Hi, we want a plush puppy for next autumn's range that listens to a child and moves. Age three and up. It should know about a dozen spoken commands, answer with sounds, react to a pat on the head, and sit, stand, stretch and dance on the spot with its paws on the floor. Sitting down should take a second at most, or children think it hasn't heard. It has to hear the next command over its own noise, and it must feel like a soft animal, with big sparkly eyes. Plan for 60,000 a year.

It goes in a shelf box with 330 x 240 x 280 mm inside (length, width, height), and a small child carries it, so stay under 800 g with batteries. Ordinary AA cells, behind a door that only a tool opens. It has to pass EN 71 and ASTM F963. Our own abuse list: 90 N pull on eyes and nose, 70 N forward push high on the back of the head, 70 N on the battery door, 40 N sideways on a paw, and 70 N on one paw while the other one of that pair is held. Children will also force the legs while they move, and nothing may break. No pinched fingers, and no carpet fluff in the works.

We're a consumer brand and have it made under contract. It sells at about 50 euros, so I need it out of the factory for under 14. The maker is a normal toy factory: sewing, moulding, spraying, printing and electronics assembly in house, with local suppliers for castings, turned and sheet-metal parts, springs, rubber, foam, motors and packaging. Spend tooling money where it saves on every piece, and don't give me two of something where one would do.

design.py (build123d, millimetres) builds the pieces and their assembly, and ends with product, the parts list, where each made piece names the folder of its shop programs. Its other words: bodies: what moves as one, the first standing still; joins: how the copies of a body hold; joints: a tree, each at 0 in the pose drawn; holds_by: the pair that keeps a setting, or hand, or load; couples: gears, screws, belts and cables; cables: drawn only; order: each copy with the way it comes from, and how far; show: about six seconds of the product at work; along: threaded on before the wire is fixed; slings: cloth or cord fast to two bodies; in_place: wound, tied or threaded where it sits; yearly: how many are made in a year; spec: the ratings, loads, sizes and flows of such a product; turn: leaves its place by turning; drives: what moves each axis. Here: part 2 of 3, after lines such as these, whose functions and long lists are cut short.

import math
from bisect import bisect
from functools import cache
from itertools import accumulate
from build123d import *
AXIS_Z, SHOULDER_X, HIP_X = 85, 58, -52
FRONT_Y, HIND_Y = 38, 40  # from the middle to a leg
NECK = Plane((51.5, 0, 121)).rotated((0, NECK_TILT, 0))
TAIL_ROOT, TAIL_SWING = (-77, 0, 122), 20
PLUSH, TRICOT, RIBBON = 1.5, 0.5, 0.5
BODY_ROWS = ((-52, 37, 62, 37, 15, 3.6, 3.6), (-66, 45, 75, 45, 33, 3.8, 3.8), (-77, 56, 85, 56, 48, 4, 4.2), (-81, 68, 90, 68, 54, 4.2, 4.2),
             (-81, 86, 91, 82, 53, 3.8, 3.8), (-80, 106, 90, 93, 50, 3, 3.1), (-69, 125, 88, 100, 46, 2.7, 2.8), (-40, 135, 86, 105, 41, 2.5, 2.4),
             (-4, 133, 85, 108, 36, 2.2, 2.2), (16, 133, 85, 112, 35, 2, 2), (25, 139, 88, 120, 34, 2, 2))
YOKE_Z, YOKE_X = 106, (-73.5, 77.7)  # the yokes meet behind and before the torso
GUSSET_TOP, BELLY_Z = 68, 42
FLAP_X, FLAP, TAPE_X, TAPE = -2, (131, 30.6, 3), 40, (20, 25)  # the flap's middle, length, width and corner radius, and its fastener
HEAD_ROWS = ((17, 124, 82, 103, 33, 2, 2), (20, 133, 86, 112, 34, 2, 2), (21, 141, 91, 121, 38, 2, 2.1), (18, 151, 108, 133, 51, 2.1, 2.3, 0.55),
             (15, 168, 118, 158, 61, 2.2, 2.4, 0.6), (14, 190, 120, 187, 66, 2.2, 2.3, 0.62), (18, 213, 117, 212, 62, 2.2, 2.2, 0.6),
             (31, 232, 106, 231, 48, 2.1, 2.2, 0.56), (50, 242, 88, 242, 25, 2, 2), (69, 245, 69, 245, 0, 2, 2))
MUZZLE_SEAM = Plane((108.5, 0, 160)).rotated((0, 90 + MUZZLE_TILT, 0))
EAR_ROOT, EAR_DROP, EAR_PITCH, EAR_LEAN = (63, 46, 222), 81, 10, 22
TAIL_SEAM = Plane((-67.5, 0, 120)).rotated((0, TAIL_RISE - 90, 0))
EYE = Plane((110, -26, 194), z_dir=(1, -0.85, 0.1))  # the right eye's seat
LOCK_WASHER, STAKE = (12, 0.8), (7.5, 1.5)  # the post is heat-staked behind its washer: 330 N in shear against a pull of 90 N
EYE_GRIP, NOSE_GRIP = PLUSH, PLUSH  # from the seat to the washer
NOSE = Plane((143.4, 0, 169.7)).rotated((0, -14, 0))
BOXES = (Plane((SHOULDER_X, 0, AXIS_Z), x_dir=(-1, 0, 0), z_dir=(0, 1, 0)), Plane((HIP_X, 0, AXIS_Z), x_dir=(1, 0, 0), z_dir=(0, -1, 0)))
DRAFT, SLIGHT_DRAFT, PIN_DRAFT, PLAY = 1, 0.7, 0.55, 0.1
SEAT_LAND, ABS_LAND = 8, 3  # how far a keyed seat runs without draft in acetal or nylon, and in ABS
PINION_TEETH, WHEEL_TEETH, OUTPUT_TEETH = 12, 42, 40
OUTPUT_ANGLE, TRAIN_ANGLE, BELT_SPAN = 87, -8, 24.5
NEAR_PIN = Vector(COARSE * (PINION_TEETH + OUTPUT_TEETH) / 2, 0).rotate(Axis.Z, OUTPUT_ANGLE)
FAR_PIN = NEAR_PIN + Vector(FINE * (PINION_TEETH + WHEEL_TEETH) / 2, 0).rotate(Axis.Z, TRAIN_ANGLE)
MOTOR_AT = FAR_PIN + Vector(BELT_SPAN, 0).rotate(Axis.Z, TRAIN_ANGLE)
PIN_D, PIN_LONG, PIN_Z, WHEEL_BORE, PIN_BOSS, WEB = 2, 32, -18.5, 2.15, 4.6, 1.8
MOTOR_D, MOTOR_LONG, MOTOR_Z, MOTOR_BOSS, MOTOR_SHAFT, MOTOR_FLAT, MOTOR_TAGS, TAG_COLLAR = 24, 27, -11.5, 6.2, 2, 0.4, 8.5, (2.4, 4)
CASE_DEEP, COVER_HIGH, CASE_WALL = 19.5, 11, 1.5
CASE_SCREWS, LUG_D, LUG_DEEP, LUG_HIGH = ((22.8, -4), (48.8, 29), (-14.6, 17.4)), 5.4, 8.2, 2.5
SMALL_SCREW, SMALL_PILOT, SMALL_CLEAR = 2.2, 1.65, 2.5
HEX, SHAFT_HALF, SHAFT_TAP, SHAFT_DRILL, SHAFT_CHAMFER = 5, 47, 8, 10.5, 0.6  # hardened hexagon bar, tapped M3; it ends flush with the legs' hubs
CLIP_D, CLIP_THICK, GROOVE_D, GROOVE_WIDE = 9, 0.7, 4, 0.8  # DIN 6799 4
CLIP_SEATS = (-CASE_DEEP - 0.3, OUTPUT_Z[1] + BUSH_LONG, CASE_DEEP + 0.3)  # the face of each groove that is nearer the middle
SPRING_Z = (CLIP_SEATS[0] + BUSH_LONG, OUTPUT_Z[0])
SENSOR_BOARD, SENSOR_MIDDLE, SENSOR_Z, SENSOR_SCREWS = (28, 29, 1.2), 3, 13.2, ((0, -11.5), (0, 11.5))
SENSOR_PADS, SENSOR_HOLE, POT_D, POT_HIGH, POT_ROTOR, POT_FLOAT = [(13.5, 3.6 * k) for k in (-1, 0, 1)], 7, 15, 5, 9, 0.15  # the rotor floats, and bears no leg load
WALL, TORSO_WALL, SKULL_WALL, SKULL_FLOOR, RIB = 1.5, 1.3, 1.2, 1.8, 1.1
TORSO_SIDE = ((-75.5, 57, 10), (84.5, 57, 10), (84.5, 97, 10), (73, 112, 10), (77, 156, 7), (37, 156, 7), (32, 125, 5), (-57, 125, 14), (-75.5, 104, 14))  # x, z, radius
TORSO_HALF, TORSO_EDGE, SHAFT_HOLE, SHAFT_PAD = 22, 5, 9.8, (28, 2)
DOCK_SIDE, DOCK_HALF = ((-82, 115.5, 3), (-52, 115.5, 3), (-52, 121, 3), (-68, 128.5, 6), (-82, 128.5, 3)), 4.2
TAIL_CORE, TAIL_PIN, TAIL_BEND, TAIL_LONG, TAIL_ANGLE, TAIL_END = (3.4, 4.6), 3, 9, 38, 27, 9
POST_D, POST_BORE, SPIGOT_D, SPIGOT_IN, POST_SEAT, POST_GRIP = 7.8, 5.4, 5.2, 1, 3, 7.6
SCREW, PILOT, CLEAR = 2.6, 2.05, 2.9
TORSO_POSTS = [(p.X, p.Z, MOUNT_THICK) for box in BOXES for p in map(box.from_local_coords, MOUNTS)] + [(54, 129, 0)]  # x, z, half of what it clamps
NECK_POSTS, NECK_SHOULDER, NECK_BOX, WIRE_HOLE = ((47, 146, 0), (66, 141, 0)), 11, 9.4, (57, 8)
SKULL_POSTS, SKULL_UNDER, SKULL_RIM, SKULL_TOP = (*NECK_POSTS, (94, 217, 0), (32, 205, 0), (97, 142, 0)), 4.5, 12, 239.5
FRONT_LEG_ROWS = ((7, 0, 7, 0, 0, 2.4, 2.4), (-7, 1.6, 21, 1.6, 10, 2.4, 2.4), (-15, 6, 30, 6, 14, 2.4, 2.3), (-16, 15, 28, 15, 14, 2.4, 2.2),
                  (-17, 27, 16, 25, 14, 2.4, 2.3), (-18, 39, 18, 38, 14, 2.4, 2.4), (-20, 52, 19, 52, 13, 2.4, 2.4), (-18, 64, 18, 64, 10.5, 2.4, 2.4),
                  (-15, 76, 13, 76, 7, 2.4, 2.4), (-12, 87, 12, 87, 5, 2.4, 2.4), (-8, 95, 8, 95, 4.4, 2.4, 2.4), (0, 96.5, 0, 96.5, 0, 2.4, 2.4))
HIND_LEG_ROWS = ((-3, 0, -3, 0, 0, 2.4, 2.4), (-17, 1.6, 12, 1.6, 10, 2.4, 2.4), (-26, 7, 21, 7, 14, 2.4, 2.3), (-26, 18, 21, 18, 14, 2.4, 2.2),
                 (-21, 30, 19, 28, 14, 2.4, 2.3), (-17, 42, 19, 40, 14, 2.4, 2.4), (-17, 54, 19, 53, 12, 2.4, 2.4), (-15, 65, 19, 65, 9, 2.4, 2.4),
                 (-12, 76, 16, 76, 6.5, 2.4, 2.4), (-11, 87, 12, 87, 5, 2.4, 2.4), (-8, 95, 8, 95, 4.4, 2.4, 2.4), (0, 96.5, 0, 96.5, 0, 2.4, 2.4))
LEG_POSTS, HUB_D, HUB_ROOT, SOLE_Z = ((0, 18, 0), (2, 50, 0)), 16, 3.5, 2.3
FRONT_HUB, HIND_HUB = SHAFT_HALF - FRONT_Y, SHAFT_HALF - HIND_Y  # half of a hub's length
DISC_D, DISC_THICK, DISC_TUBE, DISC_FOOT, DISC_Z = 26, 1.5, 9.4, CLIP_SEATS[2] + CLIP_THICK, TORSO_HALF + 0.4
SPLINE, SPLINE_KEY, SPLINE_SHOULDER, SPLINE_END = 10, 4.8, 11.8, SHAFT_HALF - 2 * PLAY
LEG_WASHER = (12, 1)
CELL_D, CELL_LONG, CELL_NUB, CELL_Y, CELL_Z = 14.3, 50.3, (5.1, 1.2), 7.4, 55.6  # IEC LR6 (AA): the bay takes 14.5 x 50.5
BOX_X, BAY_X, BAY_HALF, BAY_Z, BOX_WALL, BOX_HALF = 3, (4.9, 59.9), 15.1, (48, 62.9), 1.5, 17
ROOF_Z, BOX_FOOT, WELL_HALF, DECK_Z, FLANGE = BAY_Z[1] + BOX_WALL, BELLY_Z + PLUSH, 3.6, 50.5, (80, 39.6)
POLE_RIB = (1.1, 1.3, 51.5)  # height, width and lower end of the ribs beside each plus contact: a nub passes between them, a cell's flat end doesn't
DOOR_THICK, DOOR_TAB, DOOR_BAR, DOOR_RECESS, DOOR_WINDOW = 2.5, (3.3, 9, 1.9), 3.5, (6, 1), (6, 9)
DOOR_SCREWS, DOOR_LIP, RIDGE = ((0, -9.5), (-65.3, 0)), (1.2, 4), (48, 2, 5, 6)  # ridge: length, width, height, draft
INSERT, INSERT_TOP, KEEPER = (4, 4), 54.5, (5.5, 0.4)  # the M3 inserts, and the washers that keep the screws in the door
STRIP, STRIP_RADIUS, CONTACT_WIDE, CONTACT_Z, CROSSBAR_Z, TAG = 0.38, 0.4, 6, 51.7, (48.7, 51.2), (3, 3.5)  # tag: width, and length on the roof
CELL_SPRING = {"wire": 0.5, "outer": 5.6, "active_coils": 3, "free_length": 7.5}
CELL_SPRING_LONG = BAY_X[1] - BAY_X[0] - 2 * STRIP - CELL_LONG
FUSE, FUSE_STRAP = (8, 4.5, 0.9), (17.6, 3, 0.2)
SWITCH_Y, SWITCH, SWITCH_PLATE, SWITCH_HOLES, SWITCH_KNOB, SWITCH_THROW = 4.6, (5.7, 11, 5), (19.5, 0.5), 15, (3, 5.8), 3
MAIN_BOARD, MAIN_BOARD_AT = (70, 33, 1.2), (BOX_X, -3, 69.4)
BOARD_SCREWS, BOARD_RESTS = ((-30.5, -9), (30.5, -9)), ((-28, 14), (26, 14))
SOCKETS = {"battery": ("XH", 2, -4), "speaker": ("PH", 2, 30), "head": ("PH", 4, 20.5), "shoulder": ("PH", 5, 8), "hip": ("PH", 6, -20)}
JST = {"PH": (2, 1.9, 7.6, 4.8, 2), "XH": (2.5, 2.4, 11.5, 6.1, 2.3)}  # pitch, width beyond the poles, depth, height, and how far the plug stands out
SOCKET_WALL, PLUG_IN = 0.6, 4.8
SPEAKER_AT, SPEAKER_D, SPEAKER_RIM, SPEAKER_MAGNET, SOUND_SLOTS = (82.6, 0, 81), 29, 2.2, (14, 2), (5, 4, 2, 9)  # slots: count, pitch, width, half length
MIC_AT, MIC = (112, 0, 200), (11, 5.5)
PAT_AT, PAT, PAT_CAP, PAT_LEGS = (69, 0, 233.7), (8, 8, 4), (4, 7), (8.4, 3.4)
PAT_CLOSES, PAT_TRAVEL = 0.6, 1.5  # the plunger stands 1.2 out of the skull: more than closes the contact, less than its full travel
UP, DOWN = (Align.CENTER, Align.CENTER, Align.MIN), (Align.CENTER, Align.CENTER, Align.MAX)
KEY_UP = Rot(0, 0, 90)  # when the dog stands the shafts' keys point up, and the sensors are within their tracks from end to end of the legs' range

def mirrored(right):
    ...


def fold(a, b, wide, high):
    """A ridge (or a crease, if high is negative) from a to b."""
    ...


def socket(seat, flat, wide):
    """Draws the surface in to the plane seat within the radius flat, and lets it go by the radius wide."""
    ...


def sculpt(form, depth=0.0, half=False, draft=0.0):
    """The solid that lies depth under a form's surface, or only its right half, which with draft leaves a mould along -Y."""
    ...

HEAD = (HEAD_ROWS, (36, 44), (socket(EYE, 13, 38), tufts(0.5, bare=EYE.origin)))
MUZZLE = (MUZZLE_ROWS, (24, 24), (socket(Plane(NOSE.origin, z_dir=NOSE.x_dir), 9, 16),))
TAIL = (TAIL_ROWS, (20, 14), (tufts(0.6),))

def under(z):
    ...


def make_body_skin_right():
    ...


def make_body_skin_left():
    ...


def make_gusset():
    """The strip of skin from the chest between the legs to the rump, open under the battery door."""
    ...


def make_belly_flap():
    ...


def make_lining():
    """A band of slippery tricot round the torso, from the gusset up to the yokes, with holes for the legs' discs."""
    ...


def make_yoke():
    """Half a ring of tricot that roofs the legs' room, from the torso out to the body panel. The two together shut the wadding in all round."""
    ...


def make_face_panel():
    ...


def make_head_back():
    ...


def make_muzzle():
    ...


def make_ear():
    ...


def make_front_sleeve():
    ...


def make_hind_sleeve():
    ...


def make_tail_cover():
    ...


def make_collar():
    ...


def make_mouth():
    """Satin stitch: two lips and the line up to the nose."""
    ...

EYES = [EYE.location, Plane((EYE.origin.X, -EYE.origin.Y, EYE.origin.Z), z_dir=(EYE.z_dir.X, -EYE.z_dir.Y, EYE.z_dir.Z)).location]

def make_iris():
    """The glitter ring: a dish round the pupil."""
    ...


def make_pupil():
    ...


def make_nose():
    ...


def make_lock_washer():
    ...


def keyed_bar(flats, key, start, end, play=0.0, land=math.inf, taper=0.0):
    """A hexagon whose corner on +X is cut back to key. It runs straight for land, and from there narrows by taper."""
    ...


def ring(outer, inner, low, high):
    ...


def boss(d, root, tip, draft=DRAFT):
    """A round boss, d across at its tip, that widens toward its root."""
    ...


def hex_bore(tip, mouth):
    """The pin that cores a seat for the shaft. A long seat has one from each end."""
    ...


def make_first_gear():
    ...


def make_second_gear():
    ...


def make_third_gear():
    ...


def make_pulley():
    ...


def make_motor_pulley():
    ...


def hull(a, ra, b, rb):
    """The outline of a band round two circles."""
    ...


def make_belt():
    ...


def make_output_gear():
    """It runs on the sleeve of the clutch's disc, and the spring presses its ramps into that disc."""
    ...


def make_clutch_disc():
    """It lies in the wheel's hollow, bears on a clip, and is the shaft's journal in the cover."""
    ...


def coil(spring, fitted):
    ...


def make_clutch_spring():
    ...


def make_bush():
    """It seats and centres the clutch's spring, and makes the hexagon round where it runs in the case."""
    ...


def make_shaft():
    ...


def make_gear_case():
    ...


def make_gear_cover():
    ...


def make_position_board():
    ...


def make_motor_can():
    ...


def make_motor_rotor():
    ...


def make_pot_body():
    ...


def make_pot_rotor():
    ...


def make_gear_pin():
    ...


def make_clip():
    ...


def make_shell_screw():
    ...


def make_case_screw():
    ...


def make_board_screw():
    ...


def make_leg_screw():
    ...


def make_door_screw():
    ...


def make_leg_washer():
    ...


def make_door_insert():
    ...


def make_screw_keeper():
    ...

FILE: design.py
# ---------------------------------------------------------------- shells: each is drawn as a right half, which leaves its mould along -Y
def side_plane(x, z, out=0):
    return Plane.XZ.offset(out).shift_origin((x, -out, z))


def drafted(place, inward):
    return Plane(place, z_dir=Vector(inward) + (0, math.tan(math.radians(DRAFT)), 0))


def outline(corners, inset=0):
    """A side view with round corners."""
    with BuildSketch() as view:
        Polygon(*(corner[:2] for corner in corners), align=None)
        for x, z, radius in corners:
            fillet(view.vertices().sort_by_distance((x, z, 0))[0], radius)
        if inset:
            offset(amount=-inset)
    return Plane.XZ * view.sketch


def wedge(x, z, wide, high, root, tip):
    """A block about x, z, of those sizes at its tip, with draft toward its root; root and tip count outward from the parting."""
    grow = 2 * abs(root - tip) * math.tan(math.radians(SLIGHT_DRAFT))
    with BuildPart() as block:
        with BuildSketch(side_plane(x, z, root) if tip > root else -side_plane(x, z, root)):
            Rectangle(wide + grow, high + grow)
        extrude(amount=abs(root - tip), taper=SLIGHT_DRAFT)
    return block.part


def half_hole(d, place, way, long):
    """Half a round hole in the parting."""
    with BuildPart() as hole:
        with Locations(Plane(place, z_dir=way)):
            Cylinder(d / 2, long)
        split(bisect_by=Plane.XZ)
    return hole.part


def post_bores(posts, screwed, reach):
    """Each pillar is cored from outside: down to the screw's seat in the left half, to the end of its thread in the right."""
    with BuildPart() as bores:
        for x, z, gap in posts:
            with Locations(side_plane(x, z)):
                add(boss(POST_BORE, reach, gap + POST_SEAT if screwed else POST_GRIP - gap, SLIGHT_DRAFT))
    return bores.part


def shell(body, posts, screwed, reach, inside, wall=WALL):
    """A half shell with its pillars, and with the ribs and bosses that stand inside it. body(depth) is the solid so far under its skin."""
    with BuildPart() as half:
        with BuildPart(mode=Mode.PRIVATE) as fittings:
            for x, z, gap in posts:
                with Locations(side_plane(x, z)):
                    add(boss(POST_D, reach, gap, SLIGHT_DRAFT))
            add(inside)
        with BuildPart(mode=Mode.PRIVATE) as room:
            add(body(wall))
            add(fittings.part, mode=Mode.SUBTRACT)
        add(body(0))
        add(room.part, mode=Mode.SUBTRACT)
        add(post_bores(posts, screwed, reach), mode=Mode.SUBTRACT)
        for x, z, gap in posts:
            with Locations(side_plane(x, z)):
                if screwed:
                    add(ring(SPIGOT_D + 2 * PLAY, 0, gap, gap + SPIGOT_IN + PLAY), mode=Mode.SUBTRACT)
                    add(ring(CLEAR, 0, gap, gap + POST_SEAT), mode=Mode.SUBTRACT)
                else:
                    add(boss(SPIGOT_D - 0.1, gap, -gap - SPIGOT_IN, SLIGHT_DRAFT))
                    add(boss(PILOT, -gap - SPIGOT_IN, POST_GRIP - gap, PIN_DRAFT), mode=Mode.SUBTRACT)
    return half.part


# ---------------------------------------------------------------- torso
def keel(depth):
    with BuildPart() as body:
        extrude(outline(TORSO_SIDE, depth), TORSO_HALF - depth, taper=DRAFT)
        fillet(body.faces().sort_by(Axis.Y)[0].edges(), TORSO_EDGE - depth)
    return body.part


@cache
def torso_body(depth):
    """A narrow keel between the legs, and the dock that holds the tail. Only cloth and wadding lie over the legs' sweep, and give way to a finger."""
    with BuildPart() as body:
        add(keel(depth))
        with BuildPart(mode=Mode.PRIVATE) as dock:
            extrude(outline(DOCK_SIDE, depth), DOCK_HALF - depth, taper=DRAFT)
            if depth > WALL / 2:
                add(wedge(TAIL_ROOT[0], TAIL_ROOT[2], 4 * TAIL_PIN, 20, DOCK_HALF, 0), mode=Mode.SUBTRACT)
        add(dock.part)
    return body.part


def torso_notches():
    """Openings in the rim: battery box, sound slots, the head's wires, and the pocket and cross hole that hold the tail's root."""
    count, pitch, wide, long = SOUND_SLOTS
    held = TAIL_ROOT[0] - DOCK_SIDE[0][0]
    with BuildPart() as notches:
        add(wedge(BOX_X, TORSO_SIDE[0][1] + 1, 2 * (BAY_X[1] + BOX_WALL + 0.3), 4, 0, BOX_HALF + 0.2))
        for k in range(count):
            add(wedge(TORSO_SIDE[1][0] - 1, SPEAKER_AT[2] + (k - (count - 1) / 2) * pitch, 4, wide, 0, long))
        add(half_hole(WIRE_HOLE[1], (WIRE_HOLE[0], 0, TORSO_SIDE[4][1]), (0, 0, 1), 4 * WALL))
        add(wedge(TAIL_ROOT[0] - 1.5, TAIL_ROOT[2], 2 * held + 1, TAIL_CORE[1] + PLAY, 0, (TAIL_CORE[0] + PLAY) / 2))
        add(half_hole(TAIL_PIN + PLAY, TAIL_ROOT, (0, 0, 1), 16))
    return notches.part


def torso_ribs():
    """A frame round the battery box's flange, the speaker's cradle, and pads that take the thrust of the legs' discs."""
    flange_z, flange_tip, (x, _, z) = ROOF_Z - BOX_WALL / 2, BOX_HALF + 0.4, SPEAKER_AT
    with BuildPart() as ribs:
        add(wedge(BOX_X, flange_z, FLANGE[0] + 2 * RIB + 0.4, BOX_WALL + 2 * RIB + 0.5, TORSO_HALF, flange_tip))
        add(wedge(BOX_X, flange_z, FLANGE[0] + 0.3, BOX_WALL + 0.2, flange_tip, TORSO_HALF), mode=Mode.SUBTRACT)
        add(wedge(x - SPEAKER_RIM - RIB / 2 - PLAY, z, RIB, 22, TORSO_HALF, 9))
        for side in (-1, 1):
            add(wedge(x - 1, z + side * 10.4, 4.4, RIB, TORSO_HALF, math.sqrt((SPEAKER_D / 2 + PLAY) ** 2 - 9.8 ** 2)))
        with Locations(side_plane(SHOULDER_X, AXIS_Z), side_plane(HIP_X, AXIS_Z)):
            add(boss(SHAFT_PAD[0], TORSO_HALF, TORSO_HALF - SHAFT_PAD[1], 45))
    return ribs.part


def torso_half(screwed):
    with BuildPart() as half:
        add(shell(torso_body, TORSO_POSTS, screwed, TORSO_HALF + 2, torso_ribs(), TORSO_WALL))
        add(torso_notches(), mode=Mode.SUBTRACT)
        with BuildSketch(Plane.XZ.offset(TORSO_HALF)):
            with Locations((SHOULDER_X, AXIS_Z), (HIP_X, AXIS_Z)):
                Circle(SHAFT_HOLE / 2)
            with Locations(*(post[:2] for post in NECK_POSTS)):
                Circle(POST_D / 2 + 0.45)
        extrude(amount=-2 * WALL, mode=Mode.SUBTRACT)
    return half.part


def make_torso_right():
    return torso_half(False)


def make_torso_left():
    return mirrored(torso_half(True))


def tail_outline(slack=0):
    bend = Vector(-TAIL_BEND, 0)
    end = bend + Vector(-TAIL_LONG, 0).rotate(Axis.Z, -TAIL_ANGLE)
    with BuildSketch() as side:
        add(hull(Vector(0.5, 0), TAIL_CORE[1] / 2, bend, TAIL_CORE[1] / 2))
        add(hull(bend, TAIL_CORE[1] / 2 + slack - 0.1, end, TAIL_END / 2))
    return Plane.XZ * side.sketch


def make_tail_core():
    """A rubbery whip, trapped by its root and cross pin: it has no drive, carries the tail up, bends over under a hand and springs back."""
    with BuildPart() as core:
        extrude(tail_outline(), TAIL_CORE[0] / 2, both=True)
        Cylinder(TAIL_PIN / 2, TAIL_CORE[1] + 7)
    return core.part


# ---------------------------------------------------------------- skull
SKULL = (HEAD_ROWS, (28, 32), (socket(EYE, 13, 58), fold(tuple(EYE.origin), tuple(EYE.origin), 14, -3)))


@cache
def skull_body(depth):
    with BuildPart() as body:
        add(sculpt(SKULL, SKULL_UNDER + depth, True, DRAFT))
        split(bisect_by=drafted(NECK.from_local_coords((0, 0, SKULL_RIM + depth * SKULL_FLOOR / SKULL_WALL)), NECK.z_dir))
        split(bisect_by=drafted((0, 0, SKULL_TOP - depth), (0, 0, -1)))
    return body.part


def skull_notches():
    """The opening in the floor, which fits round the neck, the microphone's sound hole, and the hole for the pat switch's plunger."""
    with BuildPart() as notches:
        add(keel(-1.5 * PLAY))
        split(bisect_by=-NECK.offset(SKULL_RIM + 3 * SKULL_WALL))
        add(half_hole(3, Vector(MIC_AT) + (3, 0, 0), (1, 0, 0), 6))
        add(half_hole(PAT_CAP[0] + 1, Vector(PAT_AT[0], 0, SKULL_TOP), (0, 0, 1), 4 * WALL))
    return notches.part


def skull_ribs():
    """Cradles for microphone and pat switch, with a gap at the parting for their legs and wires, and shoulders that bear on the neck.
    Two ribs join the shoulders into a box, which takes a push on the head into the skull's wall in torsion (8 MPa for 70 N at the crown), and spares the pillars."""
    reach, gap = 45, 1.5
    with BuildPart() as ribs:
        for (x, z), (wide, high), (out_x, out_z), half in (((MIC_AT[0] - MIC[1], MIC_AT[2]), (30, MIC[0]), (15, 0), MIC[0] / 2),
                                                           ((PAT_AT[0], PAT_AT[2]), (PAT[0], 30), (0, 15), PAT[1] / 2)):
            add(wedge(x + out_x, z + out_z, wide + 2 * RIB + 0.4, high + 2 * RIB + 0.4, reach, gap))
            add(wedge(x + out_x, z + out_z, wide - 0.9, high - 0.9, gap, reach), mode=Mode.SUBTRACT)
            add(wedge(x + out_x, z + out_z, *((wide, RIB) if out_x else (RIB, high)), reach, half + PLAY))
        rear, front = (Vector(post[:2]) for post in NECK_POSTS)
        for radius, taper, mode in ((NECK_BOX / 2, -SLIGHT_DRAFT, Mode.ADD), (NECK_BOX / 2 - RIB, SLIGHT_DRAFT, Mode.SUBTRACT)):
            extrude(Plane.XZ.offset(TORSO_HALF + 3 * PLAY) * hull(rear, radius, front, radius), reach - TORSO_HALF + 10, taper=taper, mode=mode)
        for x, z, _ in NECK_POSTS:
            add(wedge(x, z - 10, RIB, 12, reach, TORSO_HALF + 3 * PLAY))
            with Locations(side_plane(x, z)):
                add(boss(NECK_SHOULDER, reach + 10, TORSO_HALF + PLAY, SLIGHT_DRAFT))
    return ribs.part


def skull_half(screwed):
    with BuildPart() as half:
        add(shell(skull_body, SKULL_POSTS, screwed, 60, skull_ribs(), SKULL_WALL))
        add(skull_notches(), mode=Mode.SUBTRACT)
    return half.part


def make_skull_right():
    return skull_half(False)


def make_skull_left():
    return mirrored(skull_half(True))


# ---------------------------------------------------------------- legs: left and right legs share their halves
def leg_body(rows):
    def body(depth):
        with BuildPart() as leg:
            add(sculpt((rows, (30, 10), ()), depth, True, 2 * DRAFT))
            split(bisect_by=drafted((0, 0, SOLE_Z + depth), (0, 0, 1)))
        return leg.part
    return body


def hub_bore(hub_half):
    return side_plane(0, AXIS_Z) * KEY_UP * keyed_bar(SPLINE, SPLINE_KEY, hub_half, 0, PLAY / 2, ABS_LAND, -PIN_DRAFT)


def leg_half(rows, hub_half, screwed):
    with BuildPart() as hub:
        with Locations(side_plane(0, AXIS_Z)):
            add(boss(HUB_D, hub_half, 0))
    with BuildPart() as half:
        add(shell(leg_body(rows), LEG_POSTS, screwed, 20, hub.part))
        with Locations(side_plane(0, AXIS_Z)):
            add(boss(HUB_D - 1, HUB_ROOT, hub_half))
        add(hub_bore(hub_half), mode=Mode.SUBTRACT)
    return half.part


@cache
def make_front_leg_right():
    return leg_half(FRONT_LEG_ROWS, FRONT_HUB, False)


@cache
def make_front_leg_left():
    return mirrored(leg_half(FRONT_LEG_ROWS, FRONT_HUB, True))


@cache
def make_hind_leg_right():
    return leg_half(HIND_LEG_ROWS, HIND_HUB, False)


@cache
def make_hind_leg_left():
    return mirrored(leg_half(HIND_LEG_ROWS, HIND_HUB, True))


def leg_disc(hub_half):
    """A drive hub: it takes the shaft over its whole length and hands the torque to the leg on a larger keyed hexagon. Its disc keeps fibre and cloth
    out of the torso's hole. It is a little short, so that the leg's screw seats on the steel of the shaft."""
    shoulder = SPLINE_END - 2 * hub_half
    with BuildPart() as disc:
        add(keyed_bar(SPLINE, SPLINE_KEY, shoulder, SPLINE_END, 0, SEAT_LAND, PIN_DRAFT))
        chamfer(disc.edges().group_by(Axis.Z)[-1], 0.4)
        add(ring(DISC_D, 0, DISC_Z, DISC_Z + DISC_THICK))
        add(boss(DISC_TUBE, DISC_Z, DISC_FOOT))
        add(boss(SPLINE_SHOULDER, DISC_Z + DISC_THICK, shoulder))
        add([hex_bore((DISC_FOOT + SPLINE_END) / 2, mouth) for mouth in (DISC_FOOT, SPLINE_END)], mode=Mode.SUBTRACT)
    return disc.part


@cache
def make_shoulder_disc():
    return leg_disc(FRONT_HUB)


@cache
def make_hip_disc():
    return leg_disc(HIND_HUB)


# ---------------------------------------------------------------- filling
def make_muzzle_wadding():
    with BuildPart() as wadding:
        add(sculpt(MUZZLE, PLUSH))
        split(bisect_by=MUZZLE_SEAM.offset(3 * PLUSH))
        add(sculpt(HEAD), mode=Mode.SUBTRACT)
        split(bisect_by=Plane(NOSE.from_local_coords((-NOSE_GRIP - LOCK_WASHER[1] - STAKE[1], 0, 0)), z_dir=-NOSE.x_dir))
    return wadding.part


def make_back_wadding():
    """It rounds back and shoulders, and holds the coat out at its full width."""
    with BuildPart() as wadding:
        add(sculpt((BODY_ROWS, (24, 24), ()), 3 * PLUSH))
        for seam in (Plane.XY.offset(YOKE_Z + TRICOT), -NECK.offset(-PLUSH), -TAIL_SEAM.offset(-2 * PLUSH)):
            split(bisect_by=seam)
        add([torso_body(0), mirrored(torso_body(0))], mode=Mode.SUBTRACT)
    return wadding.part


def make_tail_wadding():
    with BuildPart() as wadding:
        add(sculpt(TAIL, PLUSH))
        split(bisect_by=-Plane.YZ.offset(TAIL_ROOT[0] - TAIL_BEND - 4))
        extrude(Pos(TAIL_ROOT) * tail_outline(2.3), TAIL_CORE[0] / 2, both=True, mode=Mode.SUBTRACT)
    return wadding.part


# ---------------------------------------------------------------- battery box: four cells, each between contacts of its own
BOX_LEAN = (BAY_Z[1] - BAY_Z[0]) * math.tan(math.radians(SLIGHT_DRAFT))
BOX_END, BAY_MIDDLE = BAY_X[1] + BOX_WALL + BOX_LEAN, sum(BAY_X) / 2  # the end at the rim
DOOR_Z, BAR_Z = BAY_Z[0] - DOOR_THICK, BAY_Z[0] - DOOR_TAB[2] - PLAY
BAYS = [Rot(0, 0, 0), Rot(0, 0, 180)]
# In a bay: the foot of each contact's wall, with X into the bay. The plus ends lie at the first and the last.
CONTACTS = [Pos(x, y) * turn for x, turn in zip(BAY_X, BAYS) for y in (CELL_Y, -CELL_Y)]
SWITCH_SCREWS = [(0, SWITCH_Y + side * SWITCH_HOLES / 2) for side in (-1, 1)]


def box_prism():
    """The box from the front: it narrows downward from its flange."""
    half = BOX_HALF - BOX_LEAN * 1.4
    with BuildPart() as prism:
        with BuildSketch(Plane.YZ):
            Polygon((-half, BOX_FOOT), (half, BOX_FOOT), (BOX_HALF, ROOF_Z), (-BOX_HALF, ROOF_Z), align=None)
        extrude(amount=100, both=True)
    return prism.part


def bay_room():
    """The room for two cells, with a ridge between them, ribs beside the plus contacts, and slots for the tags."""
    (rim, roof), (high, wide, low) = BAY_Z, POLE_RIB
    with BuildPart() as room:
        with BuildSketch(Plane((BAY_MIDDLE, 0, rim))):
            Rectangle(BAY_X[1] - BAY_X[0] + 2 * BOX_LEAN, 2 * (BAY_HALF + BOX_LEAN))
        extrude(amount=roof - rim, taper=SLIGHT_DRAFT)
        with BuildSketch(under(roof)):
            with Locations((BAY_MIDDLE, 0)):
                Rectangle(*RIDGE[:2])
        extrude(amount=RIDGE[2], taper=RIDGE[3], mode=Mode.SUBTRACT)
        with BuildSketch(Plane.XY.offset(roof)):
            with Locations(CONTACTS[0], CONTACTS[-1]), GridLocations(0, CONTACT_WIDE + 2 * PLAY + wide, 1, 2):
                Rectangle(2 * high, wide)
        extrude(amount=low - roof, taper=PIN_DRAFT, mode=Mode.SUBTRACT)
        with Locations(*CONTACTS), Locations((0, 0, roof)):
            Box(STRIP + PLAY, TAG[0] + 2 * PLAY, BOX_WALL, align=(Align.MIN, Align.CENTER, Align.MIN))
    return room.part


def well_room():
    with BuildPart() as well:
        with BuildSketch(under(ROOF_Z)):
            Rectangle(2 * WELL_HALF, 2 * BAY_HALF)
        extrude(amount=ROOF_Z - DECK_Z - BOX_WALL, taper=SLIGHT_DRAFT)
    return well.part


def make_battery_box():
    rim, roof = BAY_Z
    with BuildPart() as box:
        with BuildSketch(Plane.XZ):  # from the side, with the bar that the door's tabs lie on and its gussets
            Polygon((-BOX_END, rim), (BOX_LEAN / 2 - BOX_END, BOX_FOOT), (BOX_END + DOOR_BAR, BOX_FOOT), (BOX_END + DOOR_BAR, BAR_Z + 0.5), (BOX_END - BOX_LEAN / 4, rim + 4),
                    (BOX_END - BOX_LEAN * 1.1, ROOF_Z), (BOX_LEAN * 1.1 - BOX_END, ROOF_Z), align=None)
        extrude(amount=BOX_HALF, both=True)
        add(box_prism(), mode=Mode.INTERSECT)
        with Locations((0, 0, roof)):
            Box(*FLANGE, BOX_WALL, align=UP)
        with BuildSketch(under(rim)):  # the door lies between the side walls, where no finger gets under its edge
            with Locations((-DOOR_BAR, 0)):
                Rectangle(2 * (BOX_END + DOOR_BAR), 2 * (BAY_HALF + BOX_LEAN))
        extrude(amount=rim - BOX_FOOT, taper=-SLIGHT_DRAFT, mode=Mode.SUBTRACT)
        with BuildSketch(Plane.XY.offset(BAR_Z)):
            with Locations((BOX_END + DOOR_BAR, 0)), GridLocations(0, 2 * CELL_Y, 1, 2):
                Rectangle(2 * DOOR_BAR, DOOR_TAB[1] + 4 * PLAY)
        extrude(amount=rim + 4 - BAR_Z, taper=-SLIGHT_DRAFT, mode=Mode.SUBTRACT)
        add([bay * bay_room() for bay in BAYS] + [well_room()], mode=Mode.SUBTRACT)
        with Locations((0, 0, rim)):
            Box(2 * WELL_HALF, 2 * BAY_HALF, DECK_Z - rim, align=UP, mode=Mode.SUBTRACT)
        with Locations(*DOOR_SCREWS):
            add(boss(2 * INSERT[0], rim, INSERT_TOP))
            add(boss(INSERT[0] - PLAY, INSERT_TOP, INSERT_TOP - INSERT[1], SLIGHT_DRAFT), mode=Mode.SUBTRACT)
            add(ring(3.2, 0, rim, INSERT_TOP), mode=Mode.SUBTRACT)
            add(ring(KEEPER[0] + 4 * PLAY, 0, rim, rim + KEEPER[1] + PLAY), mode=Mode.SUBTRACT)
        with Locations(*SWITCH_SCREWS):
            add(boss(PIN_BOSS, DECK_Z + BOX_WALL, DECK_Z + SWITCH[2]))
            add(boss(SMALL_PILOT, DECK_Z + SWITCH[2], DECK_Z, PIN_DRAFT), mode=Mode.SUBTRACT)
        with BuildSketch(Plane((0, SWITCH_Y, DECK_Z))):
            Rectangle(SWITCH[0] + 2 * PLAY, SWITCH[1] + 2 * PLAY)
        extrude(amount=SWITCH[2], taper=-SLIGHT_DRAFT, mode=Mode.SUBTRACT)
        with Locations((0, MAIN_BOARD_AT[1])):
            with Locations(*BOARD_SCREWS):
                add(boss(LUG_D, ROOF_Z, MAIN_BOARD_AT[2]))
                add(boss(SMALL_PILOT, MAIN_BOARD_AT[2], ROOF_Z - 0.3, PIN_DRAFT), mode=Mode.SUBTRACT)
            with Locations(*BOARD_RESTS):
                add(boss(2.4, ROOF_Z, MAIN_BOARD_AT[2]))
    return box.part


def make_battery_door():
    end, ear, (long, wide, thick) = BOX_END - 3 * PLAY, Vector(DOOR_SCREWS[1]), DOOR_TAB
    with BuildPart() as door:
        with BuildSketch():
            RectangleRounded(2 * end, 2 * BAY_HALF, 1)
            add(hull(ear + (10, 0), 10, ear, 4.5))
            with Locations(*DOOR_SCREWS):
                Circle(1.6, mode=Mode.SUBTRACT)
            with Locations((0, SWITCH_Y)):
                RectangleRounded(*DOOR_WINDOW, 1, mode=Mode.SUBTRACT)
        extrude(amount=DOOR_THICK)
        with Locations(*DOOR_SCREWS):
            add(ring(DOOR_RECESS[0], 0, 0, DOOR_RECESS[1]), mode=Mode.SUBTRACT)
        with Locations((end, 0, DOOR_THICK)), GridLocations(0, 2 * CELL_Y, 1, 2):
            Box(long, wide, thick, align=(Align.MIN, Align.CENTER, Align.MAX))
        with BuildSketch(Plane.XY.offset(DOOR_THICK)):  # a ridge between the cells, and a lip along each edge
            with GridLocations(2 * BAY_MIDDLE, 0, 2, 1):
                Rectangle(*RIDGE[:2])
        extrude(amount=RIDGE[2], taper=RIDGE[3])
        with BuildSketch(Plane.XY.offset(DOOR_THICK)):
            with GridLocations(2 * BAY_MIDDLE, 2 * BAY_HALF - DOOR_LIP[0], 2, 2):
                Rectangle(RIDGE[0], DOOR_LIP[0])
        extrude(amount=DOOR_LIP[1], taper=DRAFT)
    return door.part


def make_tape():
    with BuildPart() as tape:
        Box(*TAPE, DOOR_Z - BELLY_Z - PLUSH, align=DOWN)
    return tape.part


def contact_flat(bridge, tags_top):
    """The corners of a contact in y and z, with its tags straight: one leg, or for a bridge two legs and their crossbar."""
    leg, tag, roof = CONTACT_WIDE / 2, TAG[0] / 2, BAY_Z[1]
    head = [(leg, roof), (tag, roof), (tag, tags_top), (-tag, tags_top), (-tag, roof), (-leg, roof)]
    if not bridge:
        return [(-leg, CONTACT_Z), (leg, CONTACT_Z), *head]
    right = [(CELL_Y + leg, CROSSBAR_Z[0]), *((CELL_Y + y, z) for y, z in head), (CELL_Y - leg, CROSSBAR_Z[1])]
    return right + [(-y, z) for y, z in right[::-1]]


def contact(bridge):
    """A strip on the bay's wall (x = 0). It goes in from below with its spring on, and its tags are bent down on the roof."""
    with BuildPart() as strip:
        with BuildSketch(Plane.YZ):
            Polygon(*contact_flat(bridge, ROOF_Z - STRIP_RADIUS), align=None)
        extrude(amount=STRIP, dir=(1, 0, 0))
        for y in (-CELL_Y, CELL_Y) if bridge else (0,):
            with BuildSketch(Plane.XZ.offset(-y)) as side:
                Polygon((0, BAY_Z[1]), (STRIP, BAY_Z[1]), (STRIP, ROOF_Z), (STRIP + TAG[1], ROOF_Z), (STRIP + TAG[1], ROOF_Z + STRIP), (0, ROOF_Z + STRIP), align=None)
                fillet(side.vertices().sort_by_distance((STRIP, ROOF_Z, 0))[0], STRIP_RADIUS)
                fillet(side.vertices().sort_by_distance((0, ROOF_Z + STRIP, 0))[0], STRIP_RADIUS + STRIP)
            extrude(amount=TAG[0] / 2, both=True)
    return strip.part


@cache
def make_terminal():
    return contact(False)


@cache
def make_bridge():
    return contact(True)


@cache
def make_cell_spring():
    return coil(CELL_SPRING, CELL_SPRING_LONG)


def make_main_board():
    with BuildPart() as board:
        with BuildSketch():
            RectangleRounded(*MAIN_BOARD[:2], 2)
            with Locations(*BOARD_SCREWS):
                Circle(SMALL_CLEAR / 2, mode=Mode.SUBTRACT)
        extrude(amount=MAIN_BOARD[2])
    return board.part


# ---------------------------------------------------------------- bought electrics
@cache
def make_cell():
    with BuildPart() as cell:
        Cylinder(CELL_D / 2, CELL_LONG - CELL_NUB[1], align=UP)
        fillet(cell.edges().filter_by(GeomType.CIRCLE), 0.5)
        Cylinder(CELL_NUB[0] / 2, CELL_LONG, align=UP)
    return cell.part


def make_fuse():
    with BuildPart() as fuse:
        Box(*FUSE_STRAP, align=UP)
        Box(*FUSE, align=UP)
    return fuse.part


def make_switch_body():
    """Its plate lies under the deck, so that a push on the knob presses it home."""
    with BuildPart() as body:
        Box(*SWITCH, align=UP)
        Box(SWITCH[0], *SWITCH_PLATE, align=DOWN)
        with GridLocations(0, SWITCH_THROW, 1, 3):
            Box(1.2, 0.5, SWITCH[2] + 2.5, align=UP)
        with GridLocations(0, SWITCH_HOLES, 1, 2):
            Cylinder(SMALL_CLEAR / 2, SWITCH_PLATE[1], align=DOWN, mode=Mode.SUBTRACT)
        Box(SWITCH_KNOB[0] + PLAY, SWITCH_KNOB[0] + SWITCH_THROW, SWITCH_PLATE[1], align=DOWN, mode=Mode.SUBTRACT)
        Box(SWITCH_KNOB[0] + 1 + PLAY, SWITCH[1] - 1, 2.1, align=UP, mode=Mode.SUBTRACT)
    return body.part


def make_switch_knob():
    wide, long = SWITCH_KNOB
    with BuildPart() as knob:
        Box(wide, wide, long, align=DOWN)
        Box(wide + 1, wide + 3.5, 2, align=UP)
    return knob.part


def plug_nose(series, poles, grow):
    """The part of a plug that is in its socket, with its key on top. The socket's mouth is at y = 0."""
    pitch, beyond, _, high, _ = JST[series]
    with BuildPart() as nose:
        with BuildSketch(Plane.XZ.shift_origin((0, 0, high / 2))):
            Rectangle(pitch * poles + beyond - 2 * SOCKET_WALL + grow, high - 2 * SOCKET_WALL + grow)
            with Locations((0, high / 2 - SOCKET_WALL)):
                Rectangle(pitch * (poles - 1) + grow, 2 * SOCKET_WALL + grow)
        extrude(amount=PLUG_IN)
    return nose.part


def make_socket(series, poles):
    pitch, beyond, deep, high, _ = JST[series]
    with BuildPart() as header:
        Box(pitch * poles + beyond, deep, high, align=(Align.CENTER, Align.MAX, Align.MIN))
        add(plug_nose(series, poles, 0), mode=Mode.SUBTRACT)
    return header.part

def make_plug(series, poles):
    pitch, beyond, _, high, out = JST[series]
    with BuildPart() as plug:
        add(plug_nose(series, poles, 0.02))
        with Locations((0, 0, high / 2)):
            Box(pitch * poles + beyond - PLAY, out, high - 2 * SOCKET_WALL, align=(Align.CENTER, Align.MIN, Align.CENTER))
    return plug.part


def make_speaker():
    """Its cone faces +Z."""
    with BuildPart() as speaker:
        Cylinder(SPEAKER_D / 2, SPEAKER_RIM, align=DOWN)
        Cylinder(SPEAKER_MAGNET[0] / 2, SPEAKER_RIM + SPEAKER_MAGNET[1], align=DOWN)
        Cone(5, SPEAKER_D / 2 - 1.5, 1.2, align=DOWN, mode=Mode.SUBTRACT)
    return speaker.part


def make_microphone():
    with BuildPart() as capsule:
        Cylinder(MIC[0] / 2, MIC[1], align=DOWN)
        Cylinder(3, 0.6, align=DOWN, mode=Mode.SUBTRACT)
    return capsule.part


def make_pat_switch():
    pitch, long = PAT_LEGS
    with BuildPart() as switch:
        Box(*PAT, align=UP)
        with Locations((0, 0, 1)), GridLocations(pitch - 0.3, 0, 2, 1):
            Box(0.3, 0.8, long + 1, align=DOWN)
        add(ring(PAT_CAP[0] + PLAY, 0, PAT[2] - 2 - PAT_TRAVEL, PAT[2]), mode=Mode.SUBTRACT)
    return switch.part


def make_pat_button():
    """It is pressed through the plush, closes the contact above the crown, and sinks below it before it bottoms: the skull takes a knock."""
    with BuildPart() as button:
        add(ring(PAT_CAP[0], 0, PAT[2] - 2, PAT_CAP[1]))
    return button.part


# ---------------------------------------------------------------- where the copies stand
def meshed(angle, count, toward):
    """How a pinion is turned that lies in the direction toward from a wheel of count teeth, which is turned by angle."""
    return toward + 180 + 180 / PINION_TEETH + (toward - angle) * count / PINION_TEETH


def facing(place, way):
    return Plane(place, z_dir=way).location


THIRD_TURN = meshed(0, OUTPUT_TEETH, OUTPUT_ANGLE)
SECOND_TURN = meshed(THIRD_TURN, WHEEL_TEETH, TRAIN_ANGLE)
FIRST_TURN = meshed(SECOND_TURN, WHEEL_TEETH, TRAIN_ANGLE + 180)
PULLEY_TURN = meshed(FIRST_TURN, WHEEL_TEETH, TRAIN_ANGLE)
GEARBOXES = [box.location for box in BOXES]
FLIP, TO_FRONT = Rot(180, 0, 0), Rot(0, 90, 0)
SHAFTS = [box * KEY_UP for box in GEARBOXES]
SHAFT_ENDS = [Plane((x, 0, AXIS_Z), x_dir=(0, 0, 1), z_dir=(0, side, 0)).location for x in (SHOULDER_X, HIP_X) for side in (-1, 1)]
FRONT_LEGS, HIND_LEGS = ([Vector(x, side * y, 0) for side in (-1, 1)] for x, y in ((SHOULDER_X, FRONT_Y), (HIP_X, HIND_Y)))
SHELL_SCREWS = [facing(leg + (x, gap + POST_SEAT, z), (0, 1, 0)) for legs, posts in (([Vector()], TORSO_POSTS + list(SKULL_POSTS)), (FRONT_LEGS + HIND_LEGS, LEG_POSTS))
                for leg in legs for x, z, gap in posts]
BOARD_TOP = Pos(MAIN_BOARD_AT) * Pos(0, 0, MAIN_BOARD[2])
BATTERY_BOX = Pos(BOX_X, 0)
BOARD_SCREW_PLACES = ([box * Pos(*hole, SENSOR_Z + SENSOR_BOARD[2]) for box in GEARBOXES for hole in SENSOR_SCREWS] + [BOARD_TOP * Pos(*hole) for hole in BOARD_SCREWS]
                      + [BATTERY_BOX * Pos(*hole, DECK_Z - SWITCH_PLATE[1]) * FLIP for hole in SWITCH_SCREWS])
HEADERS = {name: BOARD_TOP * Pos(x, MAIN_BOARD[1] / 2) for name, (_, _, x) in SOCKETS.items()}
FACES = [[BATTERY_BOX * bay * wall * Pos(STRIP, 0, CELL_Z) * TO_FRONT for wall in CONTACTS] for bay in BAYS]  # of the contacts, on the cells' axes
CELLS = [faces[k] * Pos(0, 0, CELL_LONG) * FLIP for faces in FACES for k in (0, 3)]
CELL_SPRINGS = [faces[k] for faces in FACES for k in (1, 2)]
EARS = [Location((EAR_ROOT[0], side * EAR_ROOT[1], EAR_ROOT[2]), (0, -EAR_PITCH, side * 90)) * Pos(0, 0, -EAR_DROP) for side in (-1, 1)]
LOCK_WASHERS = [eye * Pos(0, 0, -EYE_GRIP) for eye in EYES] + [NOSE.location * TO_FRONT * Pos(0, 0, -NOSE_GRIP)]

if __name__ == "__main__":
    assembly = Compound(children=[
        Location() * make_torso_right(),  # Torso right-1
        Location() * make_torso_left(),  # Torso left-1
        Location() * make_skull_right(),  # Skull right-1
        Location() * make_skull_left(),  # Skull left-1
        Location(TAIL_ROOT) * make_tail_core(),  # Tail core-1
        *[place * make_shell_screw() for place in SHELL_SCREWS],  # Shell screw
        *[box * make_gear_case() for box in GEARBOXES],  # Gear case
        *[box * make_gear_cover() for box in GEARBOXES],  # Gear cover
        *[box * Pos(*lug, LUG_HIGH) * make_case_screw() for box in GEARBOXES for lug in CASE_SCREWS],  # Case screw
        *[box * Pos(pin + (0, 0, PIN_Z)) * make_gear_pin() for box in GEARBOXES for pin in (NEAR_PIN, FAR_PIN)],  # Gear pin
        *[box * Pos(MOTOR_AT) * make_motor_can() for box in GEARBOXES],  # Motor can
        *[box * Pos(MOTOR_AT) * make_motor_rotor() for box in GEARBOXES],  # Motor rotor
        *[box * Pos(MOTOR_AT) * make_motor_pulley() for box in GEARBOXES],  # Motor pulley
        *[box * make_belt() for box in GEARBOXES],  # Belt
        *[box * Pos(FAR_PIN) * Rot(0, 0, PULLEY_TURN) * make_pulley() for box in GEARBOXES],  # Pulley
        *[box * Pos(NEAR_PIN) * Rot(0, 0, FIRST_TURN) * make_first_gear() for box in GEARBOXES],  # First gear
        *[box * Pos(FAR_PIN) * Rot(0, 0, SECOND_TURN) * make_second_gear() for box in GEARBOXES],  # Second gear
        *[box * Pos(NEAR_PIN) * Rot(0, 0, THIRD_TURN) * make_third_gear() for box in GEARBOXES],  # Third gear
        *[shaft * make_output_gear() for shaft in SHAFTS],  # Output gear
        *[shaft * make_clutch_disc() for shaft in SHAFTS],  # Clutch disc
        *[box * Pos(0, 0, SPRING_Z[0]) * make_clutch_spring() for box in GEARBOXES],  # Clutch spring
        *[shaft * Pos(0, 0, SPRING_Z[0]) * FLIP * make_bush() for shaft in SHAFTS],  # Bush
        *[shaft * make_shaft() for shaft in SHAFTS],  # Shaft
        *[box * Pos(0, 0, seat - CLIP_THICK * (seat < 0)) * make_clip() for box in GEARBOXES for seat in CLIP_SEATS],  # Clip
        *[box * Pos(0, 0, SENSOR_Z) * make_position_board() for box in GEARBOXES],  # Position board
        *[box * Pos(0, 0, SENSOR_Z + SENSOR_BOARD[2]) * make_pot_body() for box in GEARBOXES],  # Potentiometer
        *[shaft * Pos(0, 0, SENSOR_Z + SENSOR_BOARD[2]) * make_pot_rotor() for shaft in SHAFTS],  # Potentiometer rotor
        *[place * make_board_screw() for place in BOARD_SCREW_PLACES],  # Board screw
        *[end * make_shoulder_disc() for end in SHAFT_ENDS[:2]],  # Shoulder disc
        *[end * make_hip_disc() for end in SHAFT_ENDS[2:]],  # Hip disc
        *[Pos(leg) * make_front_leg_right() for leg in FRONT_LEGS],  # Front leg right half
        *[Pos(leg) * make_front_leg_left() for leg in FRONT_LEGS],  # Front leg left half
        *[Pos(leg) * make_hind_leg_right() for leg in HIND_LEGS],  # Hind leg right half
        *[Pos(leg) * make_hind_leg_left() for leg in HIND_LEGS],  # Hind leg left half
        *[end * Pos(0, 0, SHAFT_HALF) * make_leg_washer() for end in SHAFT_ENDS],  # Leg washer
        *[end * Pos(0, 0, SHAFT_HALF + LEG_WASHER[1]) * make_leg_screw() for end in SHAFT_ENDS],  # Leg screw
        BATTERY_BOX * make_battery_box(),  # Battery box-1
        BATTERY_BOX * Pos(0, 0, DOOR_Z) * make_battery_door(),  # Battery door-1
        *[BATTERY_BOX * Pos(*hole, DOOR_Z + DOOR_RECESS[1]) * FLIP * make_door_screw() for hole in DOOR_SCREWS],  # Door screw
        *[BATTERY_BOX * Pos(*hole, BAY_Z[0]) * make_screw_keeper() for hole in DOOR_SCREWS],  # Screw keeper
        *[BATTERY_BOX * Pos(*hole, INSERT_TOP) * make_door_insert() for hole in DOOR_SCREWS],  # Door insert
        *[BATTERY_BOX * bay * wall * make_terminal() for bay in BAYS for wall in CONTACTS[:2]],  # Battery terminal
        *[BATTERY_BOX * bay * Pos(BAY_X[1], 0) * BAYS[1] * make_bridge() for bay in BAYS],  # Battery bridge
        *[place * make_cell_spring() for place in CELL_SPRINGS],  # Cell spring
        *[place * make_cell() for place in CELLS],  # Cell
        BATTERY_BOX * Pos(0, -CELL_Y, ROOF_Z + STRIP) * make_fuse(),  # Fuse-1
        BATTERY_BOX * Pos(0, SWITCH_Y, DECK_Z) * make_switch_body(),  # Power switch-1
        BATTERY_BOX * Pos(0, SWITCH_Y - SWITCH_THROW / 2, DECK_Z) * make_switch_knob(),  # Power switch knob-1
        Location(MAIN_BOARD_AT) * make_main_board(),  # Main board-1
        HEADERS["battery"] * make_socket(*SOCKETS["battery"][:2]),  # Battery socket-1
        HEADERS["speaker"] * make_socket(*SOCKETS["speaker"][:2]),  # Socket 2 way-1
        HEADERS["head"] * make_socket(*SOCKETS["head"][:2]),  # Socket 4 way-1
        HEADERS["shoulder"] * make_socket(*SOCKETS["shoulder"][:2]),  # Socket 5 way-1
        HEADERS["hip"] * make_socket(*SOCKETS["hip"][:2]),  # Socket 6 way-1
        HEADERS["battery"] * make_plug(*SOCKETS["battery"][:2]),  # Battery plug-1
        HEADERS["speaker"] * make_plug(*SOCKETS["speaker"][:2]),  # Plug 2 way-1
        HEADERS["head"] * make_plug(*SOCKETS["head"][:2]),  # Plug 4 way-1
        HEADERS["shoulder"] * make_plug(*SOCKETS["shoulder"][:2]),  # Plug 5 way-1
        HEADERS["hip"] * make_plug(*SOCKETS["hip"][:2]),  # Plug 6 way-1
        Location(SPEAKER_AT, (0, 90, 0)) * make_speaker(),  # Speaker-1
        Location(MIC_AT, (0, 90, 0)) * make_microphone(),  # Microphone-1
        Location(PAT_AT) * make_pat_switch(),  # Pat switch-1
        Location(PAT_AT) * make_pat_button(),  # Pat switch button-1
        Location() * make_body_skin_right(),  # Body skin right-1
        Location() * make_body_skin_left(),  # Body skin left-1
        Location() * make_gusset(),  # Belly gusset-1
        Location() * make_lining(),  # Lining-1
        *[Location((0, 0, YOKE_Z + TRICOT / 2), (turn, 0, 0)) * make_yoke() for turn in (0, 180)],  # Yoke
        Location() * make_back_wadding(),  # Back wadding-1
        Location((0, 0, BELLY_Z)) * make_belly_flap(),  # Belly flap-1
        Location((TAPE_X, 0, DOOR_Z)) * make_tape(),  # Flap tape-1
        *[Pos(leg) * make_front_sleeve() for leg in FRONT_LEGS],  # Front sleeve
        *[Pos(leg) * make_hind_sleeve() for leg in HIND_LEGS],  # Hind sleeve
        Location() * make_tail_cover(),  # Tail cover-1
        Location() * make_tail_wadding(),  # Tail wadding-1
        Location() * make_head_back(),  # Head skin-1
        Location() * make_face_panel(),  # Face skin-1
        Location() * make_muzzle(),  # Muzzle-1
        Location() * make_muzzle_wadding(),  # Muzzle wadding-1
        Location() * make_mouth(),  # Mouth-1
        *[place * make_ear() for place in EARS],  # Ear
        NECK.location * make_collar(),  # Collar-1
        *[eye * make_iris() for eye in EYES],  # Iris
        *[eye * make_pupil() for eye in EYES],  # Pupil
        NOSE.location * make_nose(),  # Nose-1
        *[place * make_lock_washer() for place in LOCK_WASHERS],  # Lock washer
    ])


# ---------------------------------------------------------------- the product
def made(folder, material, finish, **more):
    return {"folder": folder, "material": material, "finish": finish, **more}


def bought(name, material, finish, grams):
    return {"bought": name, "material": material, "finish": finish, "grams": grams}


def copies(name, first, last=None):
    return [f"{name}-{k}" for k in range(first, (last or first) + 1)]


def each(names, k=1):
    return [f"{name}-{k}" for name in names]


def share(name, count, k):
    """The copies that belong to gearbox or leg number k."""
    return copies(name, count * (k - 1) + 1, count * k)


def put(names, way, travel):
    return {"put": [names] if isinstance(names, str) else names, "from": [round(v, 4) for v in Vector(way)], "travel": travel}


def hinge(name, on, moves, place, **more):
    return {"name": name, "type": "hinge", "on": on, "moves": moves, "at": list(place), "axis": [0, 1, 0], **more}


def wire(colour, points, start, end, d=1.0):
    points = [Vector(p) for p in points]
    ways = [Vector(start), *((b - a).normalized() + (c - b).normalized() for a, b, c in zip(points, points[1:], points[2:])), Vector(end)]
    return {"d": d, "finish": f"{colour} plastic", "through": [["torso", [round(v, 2) for v in p], [round(v, 3) for v in way.normalized()]] for p, way in zip(points, ways)]}


def pole(name, k):
    """Where the wire of pin k + 1 leaves its plug."""
    series, poles, _ = SOCKETS[name]
    pitch, _, _, high, out = JST[series]
    return (HEADERS[name] * Pos(pitch * ((poles - 1) / 2 - k), out, high / 2)).position


def connector(kind, name):
    return f"Battery {kind.lower()}" if name == "battery" else f"{kind} {SOCKETS[name][1]} way"


FUR, SHELL_FINISH, GEAR_FINISH = "#e3c595 fabric", "#e9e4d6 plastic", "white plastic"
MOTOR = "brushed DC can motor 24 x 27 mm, 6 V, 8000 rpm at 2.5 mN m, 0.55 A, with suppression capacitor"
POT = "rotary position sensor (long-life potentiometer, 1,000,000 cycles) 15 mm, 10k 0.1 W, 340 degrees, without end stops, with a floating keyed rotor"
SLIDE_SWITCH = "slide switch 19.5 x 5.7 mm with screw ears, 12 V 3 A"
PUSH_SWITCH = f"push switch with overtravel 8 x 8 mm, two legs, closes at {PAT_CLOSES} mm of {PAT_TRAVEL} mm travel, 12 V 50 mA"
X, Y, Z = Vector(1, 0, 0), Vector(0, 1, 0), Vector(0, 0, 1)
DRIVES = ((1, "shoulder", BOXES[0], "Front", "Shoulder disc"), (2, "hip", BOXES[1], "Hind", "Hip disc"))
TRAIN = (("third gear", "Third gear", NEAR_PIN), ("second gear", "Second gear", FAR_PIN), ("first gear", "First gear", NEAR_PIN), ("pulley", "Pulley", FAR_PIN),
         ("motor", "Motor pulley", MOTOR_AT))
TORSO_SCREWS, HEAD_SCREWS = len(TORSO_POSTS), len(TORSO_POSTS) + len(SKULL_POSTS)
PLUGS, HEADER_COPIES = (each(connector(kind, name) for name in SOCKETS) for kind in ("Plug", "Socket"))
SPRUNG = ("Battery terminal-2", "Battery bridge-1", "Battery terminal-4", "Battery bridge-2")  # the contact that carries each cell spring
DOOR_SWING = 10


def leg_screws(leg):
    return copies("Shell screw", HEAD_SCREWS + 2 * leg - 1, HEAD_SCREWS + 2 * leg)


def leg_pair(k, _, __, legs, disc):
    """All that turns with one output shaft."""
    return (each(("Shaft", "Output gear", "Clutch disc", "Clutch spring", "Bush", "Potentiometer rotor"), k) + share("Clip", 3, k)
            + share("Leg washer", 2, k) + share("Leg screw", 2, k) + leg_screws(2 * k - 1) + leg_screws(2 * k)
            + [name for side in (1, 2) for name in each((disc, f"{legs} leg right half", f"{legs} leg left half", f"{legs} sleeve"), side)])


def gearbox_steps(k, name, box, *_):
    """The clutch is squeezed by its bush's flange and clipped shut on the shaft. All is then stacked in the shallow cover, on pins that are pressed in,
    where each mesh is seen; the belt is stretched over its pulleys while they stand in the open, and the case goes on last, against no spring."""
    up, clips = box.z_dir, share("Clip", 3, k)
    return {"group": f"{name} gearbox", "steps": [
        {"group": f"{name} clutch", "steps": [{"put": [f"Shaft-{k}"]}, put(clips[1], -box.x_dir, 12),
                                              *(put(f"{piece}-{k}", -up, 62) for piece in ("Clutch disc", "Output gear", "Clutch spring", "Bush")), put(clips[0], -box.x_dir, 12)]},
        {"group": f"{name} motor", "steps": [{"put": each(("Motor can", "Motor rotor"), k)}, put(f"Motor pulley-{k}", -up, 6)]},
        {"put": [f"Gear cover-{k}"]}, put(share("Gear pin", 2, k), -up, 16), put(f"@{name} clutch", -up, 50),
        *(put(f"{piece}-{k}", -up, 56) for piece in ("Third gear", "Second gear", "First gear", "Pulley")), put(f"@{name} motor", -up, 40),
        {"put": [f"Belt-{k}"], "in_place": "wound"}, put(f"Gear case-{k}", -up, 50), put(share("Case screw", 3, k), up, 20),
        {"group": f"{name} sensor", "steps": [{"put": [f"Position board-{k}"]}, put(each(("Potentiometer", "Potentiometer rotor"), k), up, 6)]},
        put(f"@{name} sensor", up, 36), put(share("Board screw", 2, k), up, 12), put(clips[2], -box.x_dir, 25)]}


def leg_steps(k, _, __, legs, disc):
    """The loose hem is turned up while a leg goes on."""
    for side, out in ((1, -Y), (2, Y)):
        number, halves = 2 * (k - 1) + side, each((f"{legs} leg right half", f"{legs} leg left half"), side)
        yield {"group": f"leg {number}", "steps": [{"put": halves[:1]}, put(halves[1], Y, 10), put(leg_screws(number), Y, 20),
                                                  {"put": [f"{legs} sleeve-{side}"], "along": halves[0]}, put(f"{disc}-{side}", -out, 22)]}
        for name, travel in ((f"@leg {number}", 36), (f"Leg washer-{number}", 10), (f"Leg screw-{number}", 12)):
            yield put(name, out, travel)


def gearbox_wires(k, name, box, *_):
    """Two to the motor's tags and three to the position board, along the cover. The hip's cover faces right, and its wires loop back over the main board."""
    world, lane = lambda *p: box.from_local_coords(p), MOTOR_Z + MOTOR_LONG + CASE_WALL + 1.3
    for lead, colour in enumerate(("red", "black", "orange", "white", "grey")):
        start = pole(name, 4 - lead if k == 1 else lead)
        u, v, _ = box.to_local_coords(start)
        loop = [start + (0, 3.6, 3.6), start + (0, 0, 7.4), world(u, v + 7.4, lane - 5)] * (k == 2)
        rise = v + (11 if loop else 5)
        if lead < 2:
            tag = MOTOR_AT + (MOTOR_TAGS * (1 - 2 * lead), -1)
            yield wire(colour, [start, *loop, world(u, rise + 1, lane + 0.6), world(tag.X, tag.Y, lane)], Y, Z - box.x_dir * lead)
        else:
            pad = SENSOR_PADS[4 - lead]
            yield wire(colour, [start, *loop, world(u - 2, rise + 1.6 - 0.7 * lead, lane + 0.6), world(25, 3 - 1.2 * lead, lane + 0.6), world(pad[0] + 4.5, pad[1], lane),
                                world(*pad, SENSOR_Z + SENSOR_BOARD[2])], Y, -box.z_dir)


def head_wires():
    """Up past the shoulder's gearbox and through the neck: two to the microphone, two to the pat switch."""
    for k, colour in enumerate(("blue", "blue", "green", "green")):
        start, y, side = pole("head", k), 1.8 - 1.2 * k, 2 * (k % 2) - 1
        neck = [start, start + (1.5, 3, 3.2), start + (5, 0.5, 8), (36 - k, 12.6, 85 + k), (37, 15 + y, 100), (38, 13 + y, 118), (47, 3 + y, 135),
                (WIRE_HOLE[0] - 1, y, 142.5), (WIRE_HOLE[0], y, 160)]
        if k < 2:
            back = Vector(MIC_AT) + (-MIC[1], 0, 2 * side)
            yield wire(colour, [*neck, (72, y, 187 + side), back - (9, 0, 0), back], Y, X)
        else:
            foot = Vector(PAT_AT) + (side * PAT_LEGS[0] / 2, 0, -PAT_LEGS[1])
            yield wire(colour, [*neck, foot - (0, 0, 20), foot], Y, Z)


def to_battery_plug(k):
    """Out from under the main board, and round its edge."""
    end = pole("battery", k)
    return [end + (0, -1, -7.2), end + (0, 3.5, -3.6), end]


SWITCH_PINS = [Vector(BOX_X, SWITCH_Y + y, DECK_Z + SWITCH[2] + 2.5) for y in (-SWITCH_THROW, 0)]
PLUS_TAG, MINUS_TAG = (Vector(BOX_X + side * (BAY_X[0] + TAG[1] - 1), CELL_Y, ROOF_Z + STRIP + 0.6) for side in (1, -1))
SUPPLY_WIRES = [wire("red", [PLUS_TAG, SWITCH_PINS[0] + (3, 2.5, 7.8), SWITCH_PINS[0] + (0, 0, 3.5), SWITCH_PINS[0]], (-1, -0.7, 0.2), -Z, 1.3),
                wire("red", [SWITCH_PINS[1], SWITCH_PINS[1] + (-0.8, 2, 5.8), *to_battery_plug(0)], Z, -Y, 1.3),
                wire("black", [MINUS_TAG, *to_battery_plug(1)], Y, -Y, 1.3)]
SPEAKER_WIRES = [wire("yellow", [pole("speaker", k), pole("speaker", k) + (3.5, 3, -1.2 * k), (44, 18.5, 71.6 - 1.2 * k), (66, 18, 71.6 - 1.2 * k), (75, 10 - 3 * k, 71.6 - 1.2 * k),
                                 Vector(SPEAKER_AT) + (-SPEAKER_RIM, 3 - 6 * k, -10.5)], Y, (1, -0.7, 0)) for k in (0, 1)]

# Hip and shoulder angles at which the forelegs are upright and the hind paws on the floor.
STAND = (0, 0)
SIT, STRETCH = (STAND, (-18, 1.4), (-30, 0.1), (-40, -3.2), (-47, -7.9), (-52, -13.1)), (STAND, (18, 0.6), (35, -1.6), (50, -5.2))


def glide(poses, seconds):
    return [{"move": {"hip": hip, "shoulder": shoulder}, "seconds": seconds, "steady": True} for hip, shoulder in poses]


product = {
    "name": "Voice-controlled plush puppy",
    "yearly": 60000,
    "pieces": {
        "Torso right": made("torso_right", "ABS", SHELL_FINISH), "Torso left": made("torso_left", "ABS", SHELL_FINISH),
        "Skull right": made("skull_right", "ABS", SHELL_FINISH), "Skull left": made("skull_left", "ABS", SHELL_FINISH),
        "Front leg right half": made("front_leg_right", "ABS", SHELL_FINISH), "Front leg left half": made("front_leg_left", "ABS", SHELL_FINISH),
        "Hind leg right half": made("hind_leg_right", "ABS", SHELL_FINISH), "Hind leg left half": made("hind_leg_left", "ABS", SHELL_FINISH),
        "Shoulder disc": made("shoulder_disc", "acetal (POM)", GEAR_FINISH), "Hip disc": made("hip_disc", "acetal (POM)", GEAR_FINISH),
        "Tail core": made("tail_core", "TPU", GEAR_FINISH),
        "Gear case": made("gear_case", "ABS", "#9fd3cf plastic"), "Gear cover": made("gear_cover", "ABS", "#9fd3cf plastic"),
        "Motor pulley": made("motor_pulley", "acetal (POM)", GEAR_FINISH), "Pulley": made("pulley", "acetal (POM)", GEAR_FINISH),
        "First gear": made("first_gear", "PA6", "#efe6cf plastic"), "Second gear": made("second_gear", "acetal (POM)", GEAR_FINISH),
